**Long-nose locking pliers: product brief**

**Who needs them and why**
- Welders, car repairers and home workshops need to hold sheet, wire, rod and small nuts in tight places with both hands free.
- They sell through hardware shops as an everyday hand tool.

**What they must do**
- Reach 40 mm into a gap 35 mm wide and 10 mm high.
- Hold anything from thin sheet to work 45 mm thick at the tips, and stay shut when the hand lets go.
- Grip with at least 1,400 N at the tips, for no more than 300 N of hand force.
- Survive a full squeeze on work anywhere along the gripping faces.
- Let go with one hand, for no more than 100 N.
- Keep their setting, so that the same work can be clamped again and again.
- Trim soft copper and steel wire up to 1.2 mm.

**Size and mass**
- With the jaws shut: at most 255 mm long, 70 mm wide and 18 mm thick, for an apron pocket.
- At most 400 g.

**Environment**
- Damp, unheated workshops, with weld spatter and filings.
- A bright finish that resists rust. An occasional drop of oil is acceptable.

**Interfaces and standards**
- Nothing from outside has to fit the tool. No accessory or product standard is called for.

**Volume and cost**
- 100,000 a year.
- Factory cost at most €5, for a shop price near €18.
- Tooling may be bought where this volume repays it. Processes and suppliers are open.

**Design reasoning**

## Why a plain lever is too weak

The nose needs 40 mm of slim reach, then gripping faces for rod and a place to cut wire. That puts the jaw pivot 89 mm behind the tips. In a 255 mm tool at most 166 mm is left for the handles, so 300 N gives 300 × 166 / 89 = 560 N at the tips. The brief asks for 1,400 N. A ratchet would hold those 560 N but add nothing.

A toggle multiplies force as it straightens, and it locks once past straight. The moving jaw turns on pivot A in the fixed handle and on B in the moving handle, 28 mm away. A link runs from C, 28 mm behind B in the moving handle, to P on the fixed handle's axis, 63.5 mm further back. With the toggle 10° short of straight, 300 N squeezed 90 mm behind B gives 300 × 90 / (28 × sin 10°) = 5.6 kN in the link.

## Loads to design for

I size for 1,600 N at the tips. The toggle's line passes 25.5 mm from A, so it carries 1,600 × 89 / 25.5 = 5.6 kN.

Work deep in the jaws flexes them less, so I allow an estimated 6.4 kN there. At the last tooth root, 25.8 mm from A, the grip is then 6.4 × 25.5 / 25.8 = 6.3 kN. Added as vectors, toggle and grip load pivot A with 10.0 kN. This case sizes the pivot.

## Stopping past centre, and letting go

The toggle stops 2.6° past straight, with C 0.9 mm over the line from B to P. The work's reaction then holds it shut.

Pulling the handles apart to release would take a second hand. Instead, the link's stop is a hump on a small lever, pivoted at D inside the moving handle. Lifting the lever's tail pries the link back over centre. The tail is 83 mm from D and the hump's end about 10 mm, so the leverage starts near 8 to 1. So near the pivot the hump bears harder, and its end is rounded to 2 mm.

## Setting the jaw opening

Pivot notches would be simple, but five of them over 45 mm stand 9 mm apart. The toggle grips only within roughly one 4 mm step past first touch (an estimate), so the setting must be continuous.

An M8 × 1.25 screw therefore carries P. One turn moves the tips about 1.25 × cos 20° × 89 / 25.5 = 4.1 mm. Fourteen turns out swing the locked jaw 34.5°, which is 53 mm at the tips. The lead angle is only 3.2°, so thread friction holds the setting.

An extension spring of 0.8 mm wire opens the jaw and keeps the link's tail on the screw's tip. It pulls about 19 N shut (18 mm × 1.06 N/mm) and is still stretched at full opening.

## Handles from sheet

Two solid forged handles of 130 × 15 × 12 mm would weigh 2 × 184 = 368 g, nearly the whole allowance before any jaw. Pressed channels of 1.52 mm case-hardening steel 16MnCr5 are far lighter and cheaper, and their round backs suit the palm.

The fixed handle's rear edges curl into a 16 mm tube, within the 18 mm thickness limit. A 5.3 mm slot stays open for the link. A thread cut in that rolled sheet would be open along the slot and could spread, so a separate collar holds it. The collar is copper brazed in, and the tube's end is necked into its groove.

## Jaws that meet at the tips first

Both jaws are C45 steel, hardened to about 46 HRC. The noses thicken from 5 mm at the tip to about 10 mm at the root. At 40 mm back the pair is 29 mm wide and 8.2 mm thick.

Fine teeth lean 3° off the middle line on each jaw, so the tips touch first and the teeth stand parallel on work about 9 mm thick (89 × sin 6°). Coarser teeth in a hollow behind them hold rod and nuts.

The wire cutter lies 13 to 22 mm in front of A, where force is greatest. A bevelled edge on the moving jaw faces a flat anvil on the fixed jaw. If they met first, the tips would never grip, so they stand 0.2 mm apart at the rear and close only as the noses flex. The anvil leans 0.2 / 13.1 = 0.9°, so the whole edge lands at once.

## Rivets sized by the deep grip

Pivot A is a shoulder rivet: a hardened 5.6 mm shank turns in the jaw, and a soft 5 mm tail is upset in one cheek. The tail sees 10,000 / 2 / 19.6 = 255 MPa of shear against a yield of about 289. A 4.5 mm tail would see 314 and fail. B uses the same rivet. C carries 6.4 kN on a 4.2 mm tail, 231 MPa. D is smaller.

Two 5.1 mm rivets fix the other jaw's tang, and are squeezed until they fill their holes. The front one carries about 10.1 kN, or 247 MPa.

## Processes at 100,000 a year

- **Jaws:** drop forged, with 6° of draft and rounded edges. Teeth run straight across for broaching, and the fitting faces are ground.
- **Handles and lever:** blanked, pressed and pierced. The handles are then case hardened; the lever is structural steel S355. Each keeps one sheet thickness.
- **Link:** blanked from plate, with its hole drilled.
- **Screw, collar and rivets:** cold headed, with little waste. The screw's thread and knurl are rolled.

The €5 aim favours these dies over machining, and rivets over screwed pivots. Nickel plating gives the bright finish.

## Bought parts

The spring is ordered from a spring maker to our drawing. Screw and rivets can come from a fastener maker. No catalogue part is needed.

## Order of assembly

1. Braze the collar into the fixed handle, then tap, harden and plate the pair.
2. Rivet in the fixed jaw, then grind the anvil from pivot A and the tip. Earlier errors may add up to 0.1 mm, half the cutter's gap.
3. Slide in the moving jaw, rivet A and hook on the spring.
4. Rivet lever and link into the moving handle.
5. Feed the link's tail into the fixed handle, swing the fork over the jaw and rivet B.
6. Run in the greased screw and oil the joints.

## Check against the brief

- **Reach:** met with the jaws shut, 29 × 8.2 mm at 40 mm in a gap of 35 × 10 mm. The 6 mm to spare lets the tips open 6 × 89 / 49 = 11 mm in there.
- **Work to 45 mm:** the opening is met, 53 mm locked and 67 mm open. At 45 mm the jaws splay by 29°, so their hold on flat work that thick is to be tested. It takes the equal of a friction of tan 14.5° = 0.26; if the work slips, the teeth must bite deeper.
- **1,400 N grip for 300 N of hand:** missed on the thinnest sheet, to be tested on the rest. I expect 1,600 N on work of 1 mm and more. On a 0.2 mm shim the cutter takes a share and leaves about 1,300 N. The anvil must be ground deeper, by an amount to be found on shim and on 1.2 mm wire, as too wide a gap leaves wire uncut.
- **Full squeeze along the gripping faces:** to be tested. The rivets stay below yield by the sums above. The moving jaw's eyes, with a wall of at most 5 − 2.85 = 2.15 mm below pivot A, and less at the rounded edges, and the fixed handle's rims are the places to watch, and their stress must be worked out before release.
- **Release under 100 N:** to be tested. The worst case is a full squeeze on deep work, released dry with only the fixed handle held. With the hump's end 17 mm from D, I estimate that it would take 140 N. The tail would then move 83 × (1 + 23.5 / 17) − 93 = 105 mm toward the fixed handle per radian of toggle, where 23.5 mm is from C to D along the link and 93 mm is the moving handle's own swing. At 10 mm it moves 83 × (1 + 23.5 / 10) − 93 = 185 mm, so the force falls to 140 × 105 / 185 = 79 N. Rubbing at the hump adds some 5%, which makes about 85 N dry, and about 65 N oiled.
- **Keeps its setting:** to be tested over repeated clamping.
- **Soft wire to 1.2 mm:** to be tested. The screw must be turned in about half a turn past first touch.
- **Size shut:** met, 228.6 × 62.7 × 16 mm against 255 × 70 × 18 mm.
- **Mass:** met, 340 g of the 400 g allowed.
- **Rust:** to be tested. The anvil is ground after plating, so it stays bare and needs oil.
- **Spatter and filings:** not shown. The link's slot lets them reach the greased thread, so screw and toggle must be tried with both inside.
- **Cost:** not costed. Sheet handles, headed parts and riveted joints serve it, but parts, dies and assembly must be priced against the €5 before release.

Other points stay open. Hard wire that won't part in the cutter can load pivot A and the front tang rivet past their yield. If either rivet shears, the jaw jumps under the squeezing hand, so both must be stouter, sized by the force measured on hard wire, and A needs a larger eye in the jaw. The core of the moving jaw's heel hardens only to about 39 HRC, which the sum for its eyes must use. The link's curved tail touches the screw along a line and will bed in, so the test of the setting must run beyond that. The open handles span 103 mm at the moving handle's end, which is wide for a small hand. If small hands can't close them, the link's nose must stop the opening sooner.

## The two rivets and the cutter's gap are still as they were

The model that follows has neither of these changes. Both hold up its release to production: the rivets because they can hurt someone, the gap because the brief's grip is missed on the thinnest sheet.

design.py (build123d, millimetres) builds the pieces and their assembly, and ends with product, the parts list, where each made piece names the folder of its shop programs. Its other words: bodies: what moves as one, the first standing still; joins: how the copies of a body hold; joints: a tree, each at 0 in the pose drawn; after: joints that move first; holds_by: the pair that keeps a setting, or hand, or load; stops: copies that meet at the end of a range; loops: pins that close a linkage; couples: gears, screws, belts and cables; springs: their two ends; order: each copy with the way it comes from, and how far; show: about six seconds of the product at work; stands: false if it is held, hung or bolted down; yearly: how many are made in a year; spec: the ratings, loads, sizes and flows of such a product; turn: leaves its place by turning.

FILE: design.py
"""Long-nose locking pliers, 9 inch, drawn locked: y runs along the screw toward the nose, z through the thickness."""
from math import atan2, degrees, dist, pi, radians, tan

from build123d import *


# Linkage
A, B, C, D = (-3, 139.5), (-31, 142), (-20.7, 116), (-22.5, 90.5)  # pivots of jaw, moving handle, link and lever
P = (0, 56)  # centre of the link's tail; the toggle B-C-P stands 2.6 degrees past straight
TANG_RIVETS = [(8, 151), (4.5, 126.5)]
THROUGH = 20  # more than any piece is thick

# Rivets as set: shank, tail, front head and rear head (across, high)
PLAY, DOME = 0.1, (7.5, 2)
PIVOT = (5, 4.2, DOME, (6.5, 1.5))  # shouldered: only the tail is upset, in the rear cheek, so the shank stays free
JAW_PIVOT = (5.6, 5, DOME, DOME)  # stouter, as A bears both the toggle and the work in the hollow
LEVER_PIVOT = (3, 2.4, (5, 1.5), (4, 1))
RIVET_HOLE, JAW_HOLE, LEVER_HOLE = PIVOT[0] + PLAY, JAW_PIVOT[0] + PLAY, LEVER_PIVOT[0] + PLAY
TANG_RIVET = (RIVET_HOLE, RIVET_HOLE, DOME, DOME)  # upset until it fills the holes of tang and cheeks
FIXED_HOLES = [(A, JAW_PIVOT), *[(at, TANG_RIVET) for at in TANG_RIVETS]]
MOVING_HOLES = [(B, JAW_PIVOT), (C, PIVOT), (D, LEVER_PIVOT)]

# Jaws; outlines are corners (x, y, radius). NOSE stands at the tips, with its y on the line between the jaws.
TIPS, NOSE_ANGLE, NOSE_L = (-8.5, 228.5), 6, 68.5
NOSE = Location(TIPS, NOSE_ANGLE)
HEEL_T, TANG_T = 6.2, 6.3  # both are ground; the tang spaces the cheeks, and the heel runs between them
NOSE_TAPER, PAD_TAPER, TIP_T = 1, 2.3, 5  # the nose and its ground pad thin toward the tip
DRAFT, EDGE_R = 6, 1.5
FORGED_NOSE = [(-2, -NOSE_L + 3, 10), (2, -56, 20), (-1.5, 0, 2), (5, 0, 5)]  # on NOSE, with stock for the teeth
FIXED_JAW = [(17.5, 168, 60), (20, 159, 2), (16, 159, 0.5), (15.5, 146, 40), (10.5, 120, 5),
             (-2, 120.5, 5), (-3, 131, 3), (4, 134, 6), (3.5, 143, 20), (-1.5, 154, 10)]  # the tang, with a wide sweep at its neck
MOVING_JAW = [(-20, 178, 150), (-26, 153, 15), (-30.5, 147, 2), (-36, 146.5, 4), (-35.5, 134.5, 5), (2.5, 134.5, 5), (2, 150, 20)]
PAD_FOOT = [(-1.3, -0.3, 1.5), (5, -0.8, 4), (15, -NOSE_L, 7), (0, -NOSE_L, 1)]  # on NOSE, at the parting
PAD_TOP = [(-0.7, -0.8, 1), (4.3, -1.3, 3.5), (9.5, -63.5, 5), (1, -65.5, 0.5)]
TIP_GAP, TIP_LAND, GAPE = 0.05, 2.5, 3  # the tips meet as the toggle crosses its centre; the fine teeth stand GAPE degrees off the middle line
FINE_PITCH, FINE_TEETH = 1.8, 21
COARSE_PITCH, HOLLOW = 2.7, [3.6, 4, 4.3, 4.5, 4.6, 4.5, 4.3, 4, 3.6]  # each root from the middle line
CUTTER, CUTTER_ANGLE, CUTTER_LAND = (66.5, 76), 30, 0.3  # from the tips; the edge lies on the middle line
CUTTER_GAP = 0.2  # at the anvil's rear: the tips meet first, and only a hard squeeze flexes the noses enough to close it
ANVIL_ANGLE, RELIEF = 0.9, 0.4  # the anvil leans, so that the whole edge lands at once; behind it the jaws stand clear
RUN_OUT = (4, 10)  # across and along: the relief slants off the heel, clear of the tang's neck
SPRING_HOLE, SPRING_HOLE_D = (-18.5, 138.5), 4.2

# Toggle link, on LINK_AT: origin at P, y toward C
LINK_L, LINK_AT = dist(P, C), Location(P, degrees(atan2(P[0] - C[0], C[1] - P[1])))
LINK_T, LINK_HALF, TAIL_R = 4.76, 5.3, 6  # thickness and tail
LINK = [(TAIL_R, -TAIL_R, TAIL_R - 0.05), (TAIL_R, 3, 10), (LINK_HALF, 12, 10), (LINK_HALF, LINK_L + 6, 10), (1.5, LINK_L + 17, 2.5),
        (-LINK_HALF, LINK_L + 3, 5), (-LINK_HALF, 22, 30), (-4.5, 7, 4), (-TAIL_R, 2, 5), (-TAIL_R, -TAIL_R, TAIL_R - 0.05)]  # its nose stops the opening
PEG_D, PEG_H = 4.8, 1.8  # half-sheared peg that keeps the tail under the curled edges

# Pressed channels: the back as runs of rows (y, x, width), and the rim as seen from the side
SHEET, LEVER_SHEET = 1.52, 1.21
WIDTH, SLIP = TANG_T + 2 * SHEET, 0.2  # the cheeks are pressed SLIP wider, and the tang rivets draw them onto the tang
FORK_W, KNEE_W = WIDTH + PLAY, LINK_T + 0.25 + 2 * SHEET  # the moving handle, round the heel and round link and lever
WAIST_W, LEVER_W = 12.5, LINK_T
FIXED_BACK = [[(70, 8, WAIST_W), (81, 8.5, WAIST_W), (96, 10, 11.8), (109, 12, 10.7), (121, 14.5, WIDTH)],  # a long flare spares the rims
              [(121, 14.5, WIDTH), (134, 17, WIDTH), (148, 19, WIDTH), (161, 19.5, WIDTH)]]
FIXED_RIM = [(-7.5, 0, 0), (-7.5, 111, 60), (-14.5, 146, 12), (-5, 155.5, 15), (10, 158.5, 40), (22, 158.5, 0), (22, 0, 0)]
GRIP_D, GRIP_Y, CURL_DEPTH = 16, (30.5, 63), 22  # behind the waist the edges curl in to a slotted tube
SLOT_W = LINK_T + 0.5
REAR_D, REAR_Y, REAR_R = 15, 29, 8  # its end is necked into the collar's groove
TAB_ROOT, TAB_W, TAB_L, TAB_ANGLE = (8.3, 80.9), 2.4, 9, 35  # lanced anchor of the spring
MOVING_BACK = [[(21, -39.5, 13), (41, -36.5, 12), (62, -33.5, 9.5), (81, -31.5, KNEE_W)],
               [(81, -31.5, KNEE_W), (100, -31.5, KNEE_W), (120, -34.5, KNEE_W)],
               [(120, -34.5, KNEE_W), (130, -36.5, FORK_W)],
               [(130, -36.5, FORK_W), (136, -38, FORK_W), (150, -43, FORK_W)]]
MOVING_RIM = [(-42, 24, 0), (-34.5, 22.5, 3), (-27, 51, 150), (-17.5, 78, 60), (-14, 113, 45), (-27, 149.5, 5.5),
              (-38, 145.5, 5.5), (-35.5, 137, 2), (-42, 132, 0)]

# Release lever; its hump lies along the link's edge
HUMP = [(-LINK_HALF - 0.1, 29, 2), (-LINK_HALF - 0.1, 44, 3)]  # on LINK_AT; it ends close behind D, for leverage
LEVER_BACK = [[(6, -45.5, 9), (23.5, -37.5, 8.5), (42, -33, 7), (60, -30.5, 5.5), (76, -29, LEVER_W)],
              [(76, -29, LEVER_W), (102, -27, LEVER_W)]]
LEVER_RIM = [(-46, 97.5, 0), (-46, 11.5, 0), (-38.5, 7.5, 3), (-24.5, 39, 120), (-20, 70.5, 11)]

# Adjusting screw, ISO metric M8 x 1.25, and its collar
THREAD, PITCH = 8, 1.25
HEAD_D, HEAD_H, HEAD_R = 16, 6.5, 1
NECK_D, NECK_L, NECK_R = 7.1, 2, 0.4  # the rolling blank: the thread is within 6g after plating
KNURLS, KNURL_ANGLE, KNURL_DEPTH = 24, 35, 0.4
SCREW_L, POINT = P[1] - TAIL_R, 1
COLLAR_D, COLLAR_L, COLLAR_R = 11.5, 15, 0.4  # brazed in, as the handle's rolled end can't be tapped
FLARE_Y, FLARE_R = 11, 6  # where it widens to the grip
SPIGOT_D, SPIGOT_L, SEAT_D = GRIP_D - 2 * SHEET, 6, 11.3  # its countersink takes the link's tail
GROOVE_D, GROOVE_L = REAR_D - 2 * SHEET, GRIP_Y[0] - REAR_Y
COLLAR = [(COLLAR_D / 2, 0, COLLAR_R), (COLLAR_D / 2, FLARE_Y, FLARE_R), (REAR_D / 2, COLLAR_L, 0),
          (SPIGOT_D / 2, COLLAR_L, 0), (SPIGOT_D / 2, COLLAR_L + SPIGOT_L, COLLAR_R)]

# Extension spring, along z from its rear hook
WIRE, COIL_D, COIL_PITCH = 0.8, 5.2, 1.5  # pitch as stretched
COILS, SPRING_L, SPRING_FREE = 27.5, 64, 46  # lengths from hook to hook
HOOK_W, HOOK_R, HOOK_TAIL, HOOK_LEAD = HEEL_T + 1.3, 1.2, 5, 1.6
SPRING_ANGLE = 19
SPRING_SEAT = Location(SPRING_HOLE, SPRING_ANGLE) * Pos(0, -1.5)  # the front hook, on the rim of its hole
SPRING_AT = SPRING_SEAT * Plane((0, -SPRING_L), x_dir=(0, 0, 1), z_dir=(0, 1, 0)).location

UPRIGHT = Rot(90, 0, 0)


def rounded(corners):
    """A face from corners (x, y, radius)."""
    with BuildSketch() as sketch:
        with BuildLine():
            FilletPolyline(*[c[:2] for c in corners], radius=[c[2] for c in corners], close=True)
        make_face()
    return sketch.face()


def placed(frame, corners, side=1):
    """Corners that are given on a frame; side -1 mirrors them."""
    return [(*tuple((frame * Pos(side * x, y)).position)[:2], *radius) for x, y, *radius in corners]


def bite(side, stock=0):
    """The room in front of a jaw: the land at the tip, teeth of 90 degrees, and the anvil or cutter with its stock."""
    fine = [TIP_LAND + FINE_PITCH * (k + 0.5) for k in range(FINE_TEETH)]
    roots = [(s * tan(radians(GAPE)) + FINE_PITCH / 2, -s) for s in fine]
    roots += [(x, -fine[-1] - FINE_PITCH / 2 - COARSE_PITCH * (k + 0.5)) for k, x in enumerate(HOLLOW)]
    face, rear, end = TIP_GAP / 2, -CUTTER[1], -CUTTER[1] - 7
    line = [(-THROUGH, 2), (face, 2), (face, roots[0][1] + roots[0][0] - face)]
    for (x, y), (x2, y2) in zip(roots, roots[1:]):
        line += [(x, y), ((x + x2 - y + y2) / 2, (y + y2 - x + x2) / 2)]
    gap, lean = (CUTTER_GAP, (y2 - x2 - rear) * tan(radians(ANVIL_ANGLE))) if side > 0 else (0, 0)
    line += [(x2, y2), (gap + lean - stock, y2 - x2 - stock), (gap - stock, rear), (RELIEF, rear), (RELIEF, end)]
    line += [(x, end - RUN_OUT[1]) for x in (-RUN_OUT[0], -THROUGH)]
    return placed(NOSE, line, side)


def pad_plane(stock=0):
    return Plane(NOSE * Pos(0, 0, TIP_T / 2 + stock) * Rot(-PAD_TAPER, 0, 0))


def forging(outline, thickness, side, stock=0):
    """A jaw without teeth and holes, with stock on heel and pad; side 1 is the fixed jaw, -1 the moving one."""
    anticlockwise = (placed(NOSE, FORGED_NOSE, side) + outline)[::-side]
    foot, top = [rounded(placed(Pos(), corners, side)) for corners in (PAD_FOOT, PAD_TOP)]
    with BuildPart() as jaw:
        extrude(rounded(anticlockwise), thickness / 2 + stock, taper=DRAFT)
        split(bisect_by=Plane(NOSE * Pos(0, -NOSE_L, thickness / 2) * Rot(-NOSE_TAPER, 0, 0)), keep=Keep.BOTTOM)
        heel, nose = jaw.faces().filter_by(lambda face: face.normal_at().Z > 0.9)
        edges = heel.edges() + nose.edges()
        fillet([edge for edge in edges if edges.count(edge) == 1], EDGE_R)
        loft([NOSE * foot, pad_plane(stock) * top])
        mirror(about=Plane.XY)
    return jaw.part


def make_fixed_jaw():
    with BuildPart() as jaw:
        add(forging(FIXED_JAW, TANG_T, 1))
        with BuildSketch():
            Polygon(*bite(1), align=None)
        extrude(amount=THROUGH, both=True, mode=Mode.SUBTRACT)
        with Locations(*TANG_RIVETS):
            Hole(RIVET_HOLE / 2)
    return jaw.part


def make_moving_jaw():
    with BuildPart() as jaw:
        add(forging(MOVING_JAW, HEEL_T, -1))
        with BuildSketch():
            Polygon(*bite(-1), align=None)
        extrude(amount=THROUGH, both=True, mode=Mode.SUBTRACT)
        with BuildSketch(Plane(NOSE * Plane.XZ.offset(CUTTER[0]).location)):  # both bevels of the wire cutter
            with Locations((0, CUTTER_LAND / 2)):
                Polygon((0, 0), (0, HEEL_T), (-HEEL_T / tan(radians(CUTTER_ANGLE)), HEEL_T), align=None)
            mirror(about=Plane.XZ)
        extrude(amount=CUTTER[1] - CUTTER[0], mode=Mode.SUBTRACT)
        with Locations(A, B):
            Hole(JAW_HOLE / 2)
        with Locations(SPRING_HOLE):
            Hole(SPRING_HOLE_D / 2)
    return jaw.part


def section(y, back, width, wall=0, depth=50):
    """A round-backed section that reaches toward the other handle; with wall, the room inside it."""
    with BuildSketch(Plane.XZ.offset(-y)) as sketch:
        with Locations((back - depth / 2 if back > 0 else back + depth / 2, 0)):
            SlotOverall(depth - 2 * wall, width - 2 * wall)
    return sketch.sketch.face()


def trough(runs, wall=0):
    with BuildPart() as body:
        for rows in runs:
            loft([section(*row, wall) for row in rows])
    return body.part


def channel(runs, rim, wall=SHEET):
    """Sheet pressed to a U and trimmed to its rim."""
    with BuildPart() as sheet:
        add(trough(runs))
        add(trough(runs, wall), mode=Mode.SUBTRACT)
        extrude(rounded(rim), THROUGH, both=True, mode=Mode.INTERSECT)
    return sheet.part


def pierced(piece, rivets):
    """Holes for rivets (place, sizes): the tail's in the rear cheek, and the shank's in the front one."""
    with BuildPart() as sheet:
        add(piece)
        for at, (shank, tail, *_) in rivets:
            with Locations(at):
                Hole(tail / 2)
                if shank > tail:
                    Cylinder((shank + PLAY) / 2, THROUGH, align=(Align.CENTER, Align.CENTER, Align.MIN), mode=Mode.SUBTRACT)
    return sheet.part


def tab():
    """The spring's anchor."""
    with BuildPart() as tongue:
        with Locations(Location(TAB_ROOT, TAB_ANGLE)):
            Box(TAB_L, SHEET, TAB_W, align=(Align.MAX, Align.MIN, Align.CENTER))
    return tongue.part


def lanced(piece):
    """With the tab, and the window that it leaves."""
    with BuildPart() as sheet:
        add(piece)
        with Locations(TAB_ROOT):
            Box(3 * SHEET, TAB_L, TAB_W, align=(Align.CENTER, Align.MAX, Align.CENTER), mode=Mode.SUBTRACT)
        add(tab())
    return sheet.part


def make_fixed_handle():
    r = GRIP_D / 2
    with BuildPart() as handle:
        for wall, mode in ((0, Mode.ADD), (SHEET, Mode.SUBTRACT)):  # where the edges begin to curl
            ring = Face(Wire.make_circle(r - wall, Plane.XZ.offset(-GRIP_Y[1])))
            loft([ring, section(*FIXED_BACK[0][0], wall, CURL_DEPTH)], mode=mode)
        with BuildSketch():  # grip and neck
            add(rounded([(REAR_D / 2, REAR_Y, 0), (r, GRIP_Y[0], REAR_R), (r, GRIP_Y[1], 0),
                         (r - SHEET, GRIP_Y[1], 0), (r - SHEET, GRIP_Y[0], 0), (GROOVE_D / 2, REAR_Y, 0)]))
        revolve(axis=Axis.Y)
        extrude(rounded(FIXED_RIM), THROUGH, both=True, mode=Mode.INTERSECT)
        add(channel(FIXED_BACK, FIXED_RIM))
        Box(THROUGH, 2 * FIXED_BACK[0][0][0], SLOT_W, align=(Align.MAX, Align.CENTER, Align.CENTER), mode=Mode.SUBTRACT)  # slot for the link
    return pierced(lanced(handle.part), FIXED_HOLES)


def make_collar():
    top = COLLAR_L + SPIGOT_L
    with BuildPart() as collar:
        with BuildSketch(Plane.XZ):
            add(rounded([(0, 0, 0), *COLLAR, (0, top, 0)]))
            with Locations((GROOVE_D / 2, COLLAR_L)):
                Rectangle(SHEET, GROOVE_L, align=(Align.MIN, Align.MIN), mode=Mode.SUBTRACT)
        revolve(axis=Axis.Z)
        with Locations((0, 0, top)):
            CounterSinkHole(THREAD / 2, SEAT_D / 2, counter_sink_angle=90)
    return collar.part


def make_moving_handle():
    return pierced(channel(MOVING_BACK, MOVING_RIM), MOVING_HOLES)


def make_release_lever():
    with BuildPart() as lever:
        add(channel(LEVER_BACK, LEVER_RIM + placed(LINK_AT, HUMP), LEVER_SHEET))
        with Locations(D):
            Hole(LEVER_HOLE / 2)
    return lever.part


def make_toggle_link():
    with BuildPart() as link:
        extrude(rounded(LINK), LINK_T / 2, both=True)
        with Locations((0, LINK_L)):
            Hole(RIVET_HOLE / 2)
        for side, mode in ((1, Mode.ADD), (-1, Mode.SUBTRACT)):  # the peg and its pit
            with Locations((0, 0, side * LINK_T / 2)):
                Cylinder(PEG_D / 2, 2 * PEG_H, mode=mode)
    return link.part


def make_adjusting_screw():
    r, start = THREAD / 2, HEAD_H + NECK_L
    with BuildPart() as screw:
        with BuildSketch(Plane.XZ):
            add(rounded([(0, 0, 0), (HEAD_D / 2, 0, HEAD_R), (HEAD_D / 2, HEAD_H, HEAD_R), (NECK_D / 2, HEAD_H, NECK_R), (NECK_D / 2, start, 0),
                         (r, start + r - NECK_D / 2, 0), (r, SCREW_L - POINT, 0), (r - POINT, SCREW_L, 0), (0, SCREW_L, 0)]))
        revolve(axis=Axis.Z)
        with Locations((0, 0, HEAD_H / 2)), PolarLocations(HEAD_D / 2 - KNURL_DEPTH + 0.5 ** 0.5, KNURLS):  # diamond knurl
            with Locations(Rot(KNURL_ANGLE, 0, 45), Rot(-KNURL_ANGLE, 0, 45)):
                Box(1, 1, 2 * HEAD_H, mode=Mode.SUBTRACT)
    return screw.part


def make_spring():
    r, top, half = COIL_D / 2, COIL_D + COILS * COIL_PITCH, HOOK_W / 2
    rise = HOOK_LEAD * COIL_PITCH / (pi * COIL_D)
    with BuildPart() as spring:
        with BuildLine() as path:
            FilletPolyline((-r, 0, COIL_D - 1), (-r, 0, 0), (r, 0, 0), (r, -HOOK_LEAD, COIL_D - rise), (r, 0, COIL_D), radius=HOOK_R)
            Helix(COIL_PITCH, COILS * COIL_PITCH, r, (0, 0, COIL_D))
            FilletPolyline((-r, 0, top), (-r, -HOOK_LEAD, top + rise), (half, 0, SPRING_L - HOOK_TAIL), (half, 0, SPRING_L),
                           (-half, 0, SPRING_L), (-half, 0, SPRING_L - HOOK_TAIL), radius=HOOK_R)
        with BuildSketch(Plane((-r, 0, COIL_D - 1))):
            Circle(WIRE / 2)
        sweep(path=path.wire())
    return spring.part


def rivet(sizes, width):
    """As set, standing on the rear cheek's outer face; the shoulder bears on that cheek's inner face."""
    shank, tail, front, rear = sizes
    with BuildPart() as pin:
        with BuildSketch(Plane.XZ):
            with BuildLine():
                crowns, rims = [(0, width + front[1]), (0, -rear[1])], [(front[0] / 2, width), (rear[0] / 2, 0)]
                shoulder = [(shank / 2, SHEET), (tail / 2, SHEET)] if shank > tail else []
                Polyline(rims[0], (shank / 2, width), *shoulder, (tail / 2, 0), rims[1])
                for crown, rim in zip(crowns, rims):
                    TangentArc(crown, rim, tangent=(1, 0))
                Line(*crowns)
            make_face()
        revolve(axis=Axis.Z)
    return pin.part


def make_tang_rivet():
    return rivet(TANG_RIVET, WIDTH)


def make_rivet():
    return rivet(JAW_PIVOT, FORK_W)


def make_link_rivet():
    return rivet(PIVOT, KNEE_W)


def make_lever_rivet():
    return rivet(LEVER_PIVOT, KNEE_W)


if __name__ == "__main__":
    tang_rivet, pivot = make_tang_rivet(), make_rivet()
    assembly = Compound(children=[
        UPRIGHT * make_fixed_handle(),  # Fixed handle-1
        Pos(0, 0, REAR_Y - COLLAR_L) * make_collar(),  # Collar-1
        UPRIGHT * make_fixed_jaw(),  # Fixed jaw-1
        UPRIGHT * make_moving_jaw(),  # Moving jaw-1
        UPRIGHT * make_moving_handle(),  # Moving handle-1
        UPRIGHT * LINK_AT * make_toggle_link(),  # Toggle link-1
        UPRIGHT * make_release_lever(),  # Release lever-1
        Pos() * make_adjusting_screw(),  # Adjusting screw-1
        UPRIGHT * SPRING_AT * make_spring(),  # Spring-1
        *[UPRIGHT * Pos(*at, -WIDTH / 2) * tang_rivet for at in TANG_RIVETS],  # Tang rivet
        UPRIGHT * Pos(*A, -WIDTH / 2) * pivot,  # Rivet-1
        UPRIGHT * Pos(*B, -FORK_W / 2) * pivot,  # Rivet-2
        UPRIGHT * Pos(*C, -KNEE_W / 2) * make_link_rivet(),  # Link rivet-1
        UPRIGHT * Pos(*D, -KNEE_W / 2) * make_lever_rivet(),  # Lever rivet-1
    ])


def up(point):
    """A point of the side view, with the tool upright."""
    return [point[0], 0, point[1]]


def piece(folder, material, **more):
    return {"folder": folder, "material": material, "finish": "nickel", **more}


FRONT = [0, -1, 0]
HAND, MID_GRIP, GRIP = 300, 500, 1600  # newtons: a full squeeze, and about what it gives at the tips at half stroke and locked
RELEASED, HANDLE_OPEN, LEVER_LIFT = -8.6, -42, 29
SCREW_TURNS = (-14, 3.5)  # out until the link's tail meets the collar, in until the thread ends
SCREW_TRAVEL = [PITCH * turns for turns in SCREW_TURNS]
product = {
    "name": "Long-nose locking pliers, 9 inch",
    "yearly": 100000,
    "pieces": {
        "Fixed jaw": piece("fixed_jaw", "steel C45"),
        "Moving jaw": piece("moving_jaw", "steel C45"),
        "Fixed handle": piece("fixed_handle", "case-hardening steel 16MnCr5", set=True),  # its rear is curled round the collar
        "Collar": piece("collar", "cold-heading steel C10C",
                        threads=[{"male": False, "d": THREAD, "pitch": PITCH, "from": [0, 0, 0], "to": [0, 0, COLLAR_L + SPIGOT_L]}]),
        "Moving handle": piece("moving_handle", "case-hardening steel 16MnCr5"),
        "Toggle link": piece("toggle_link", "case-hardening steel 16MnCr5"),
        "Release lever": piece("release_lever", "structural steel S355"),
        "Adjusting screw": piece("adjusting_screw", "bolt steel 23MnB4",
                                 threads=[{"male": True, "d": THREAD, "pitch": PITCH, "from": [0, 0, HEAD_H + NECK_L], "to": [0, 0, SCREW_L]}]),
        "Spring": piece("spring", "spring steel", set=True),
        "Tang rivet": piece("tang_rivet", "bolt steel 23MnB4", set=True),
        "Rivet": piece("rivet", "bolt steel 23MnB4", set=True),
        "Link rivet": piece("link_rivet", "bolt steel 23MnB4", set=True),
        "Lever rivet": piece("lever_rivet", "cold-heading steel C10C", set=True),
    },
    "bodies": {
        "frame": ["Fixed handle-1", "Collar-1", "Fixed jaw-1", "Tang rivet-1", "Tang rivet-2", "Rivet-1"],
        "screw": ["Adjusting screw-1"],
        "jaw": ["Moving jaw-1"],
        "handle": ["Moving handle-1", "Rivet-2", "Link rivet-1", "Lever rivet-1"],
        "link": ["Toggle link-1"],
        "lever": ["Release lever-1"],
    },

    "joins": [
        ["Collar-1", "Fixed handle-1", "braze"],  # with copper, on spigot and shoulder
        *[[f"Tang rivet-{n}", name, "stake"] for n in (1, 2) for name in ("Fixed handle-1", "Fixed jaw-1")],
        ["Rivet-1", "Fixed handle-1", "stake"],
        *[[name, "Moving handle-1", "stake"] for name in ("Rivet-2", "Link rivet-1", "Lever rivet-1")],
    ],

    "joints": [
        # Past its working range the screw leaves the link on the collar and can be wound right out
        {"name": "adjust", "type": "screw", "on": "frame", "moves": "screw", "at": up(P), "axis": [0, 0, 1], "pitch": PITCH,
         "range": [360 * turns for turns in SCREW_TURNS], "after": {"toggle": HANDLE_OPEN}},
        {"name": "tail", "type": "turn-slide", "on": "frame", "moves": "link", "at": up(P), "axis": [0, 0, 1], "about": FRONT,
         "range": {"slide": SCREW_TRAVEL, "turn": [-10, 20]}},
        # Past centre the work's reaction holds it on the lever's hump
        {"name": "toggle", "type": "hinge", "on": "link", "moves": "handle", "at": up(C), "axis": FRONT, "range": [HANDLE_OPEN, 0], "holds_by": "hand"},
        {"name": "jaw", "type": "hinge", "on": "frame", "moves": "jaw", "at": up(A), "axis": FRONT},
        # A finger lifts the lever, and it is the lever's hump that pushes the toggle to RELEASED
        {"name": "release", "type": "hinge", "on": "handle", "moves": "lever", "at": up(D), "axis": FRONT, "range": [0, LEVER_LIFT],
         "after": {"toggle": RELEASED}, "holds_by": "hand"},
    ],
    "loops": [{"between": ["handle", "jaw"], "at": up(B), "axis": FRONT}],
    # No teeth or nut: the spring and the work press the link's tail on the screw's tip, and it can lift off
    "couples": [{"follows": "tail.slide", "drive": "adjust", "ratio": PITCH / 360, "between": ["Toggle link-1", "Adjusting screw-1"]}],
    "stops": [
        {"joint": "toggle", "at": 0, "between": ["Toggle link-1", "Release lever-1"]},
        {"joint": "toggle", "at": HANDLE_OPEN, "between": ["Toggle link-1", "Moving handle-1"]},
        *[{"joint": "release", "at": at, "between": ["Release lever-1", "Moving handle-1"]} for at in (0, LEVER_LIFT)],
        {"joint": "tail.slide", "at": SCREW_TRAVEL[0], "between": ["Toggle link-1", "Collar-1"]},
    ],
    "springs": [{"copy": "Spring-1", "from": ["frame", list((UPRIGHT * SPRING_AT).position)], "to": ["jaw", list((UPRIGHT * SPRING_SEAT).position)]}],
    "order": [
        {"put": ["Fixed handle-1"]},
        {"put": ["Collar-1"], "from": [0, 0, -1], "travel": 20},  # brazed, tapped, hardened and plated before the rest goes on
        {"put": ["Fixed jaw-1"], "from": [0, 0, 1], "travel": 50},
        {"put": ["Tang rivet-1", "Tang rivet-2"], "from": FRONT, "travel": 25},  # once they are set, the anvil is ground to CUTTER_GAP
        {"put": ["Moving jaw-1"], "from": [-1, 0, 0], "travel": 40},
        {"put": ["Rivet-1"], "from": FRONT, "travel": 25},
        {"put": ["Spring-1"], "from": [-1, 0, -tan(radians(TAB_ANGLE))], "travel": 40},
        {"group": "toggle", "steps": [
            {"put": ["Moving handle-1"]},
            {"put": ["Release lever-1"], "from": [1, 0, 0], "travel": 30},
            {"put": ["Lever rivet-1"], "from": FRONT, "travel": 25},
            {"put": ["Toggle link-1"], "from": [1, 0, 0], "travel": 30},
            {"put": ["Link rivet-1"], "from": FRONT, "travel": 25}]},
        {"put": ["@toggle"], "turn": {"at": up(P), "axis": FRONT, "angle": 20}, "path": [[-2, 0, 13], [-40, 0, 0]]},
        {"put": ["Rivet-2"], "from": FRONT, "travel": 25},
        {"put": ["Adjusting screw-1"], "from": [0, 0, -1], "travel": 45},  # screwed in
    ],
    "show": [
        {"move": {"release": LEVER_LIFT, "toggle": RELEASED}, "seconds": 0.7},  # the lever pries the toggle back over its centre
        {"move": {"toggle": HANDLE_OPEN}, "seconds": 0.5},  # the spring opens the jaws
        {"move": {"adjust": -360 * 6, "toggle": HANDLE_OPEN}, "seconds": 1.4},  # set for thicker work
        {"move": {"toggle": RELEASED}, "seconds": 0.6},  # squeezed
        {"move": {"release": 0, "toggle": 0}, "seconds": 0.3},  # the link pushes the lever home, and locks
        {"move": {"release": LEVER_LIFT, "toggle": RELEASED}, "seconds": 0.5},
        {"move": {"toggle": HANDLE_OPEN}, "seconds": 0.3},
        {"move": {"adjust": 0, "toggle": HANDLE_OPEN}, "seconds": 1.1},
        {"move": {"toggle": RELEASED}, "seconds": 0.4},
        {"move": {"release": 0, "toggle": 0}, "seconds": 0.3},
    ],
    "stands": False,
    "spec": {
        "size": [None, None, 228.6], "grams": 340,
        # The force isn't even along the stroke: it climbs to GRIP in the toggle's last degrees
        "work": [{"drive": "toggle", "by": "hand", "out": "jaw", "travel": 10, "newtons": round(MID_GRIP * dist(A, TIPS))}],
        "loads": [{"on": "Fixed jaw-1", "newtons": GRIP, "way": [1, 0, 0], "at": up(TIPS)},
                  {"on": "Moving jaw-1", "newtons": GRIP, "way": [-1, 0, 0], "at": up(TIPS)},
                  {"joint": "toggle", "newtons": HAND}],
    },
}
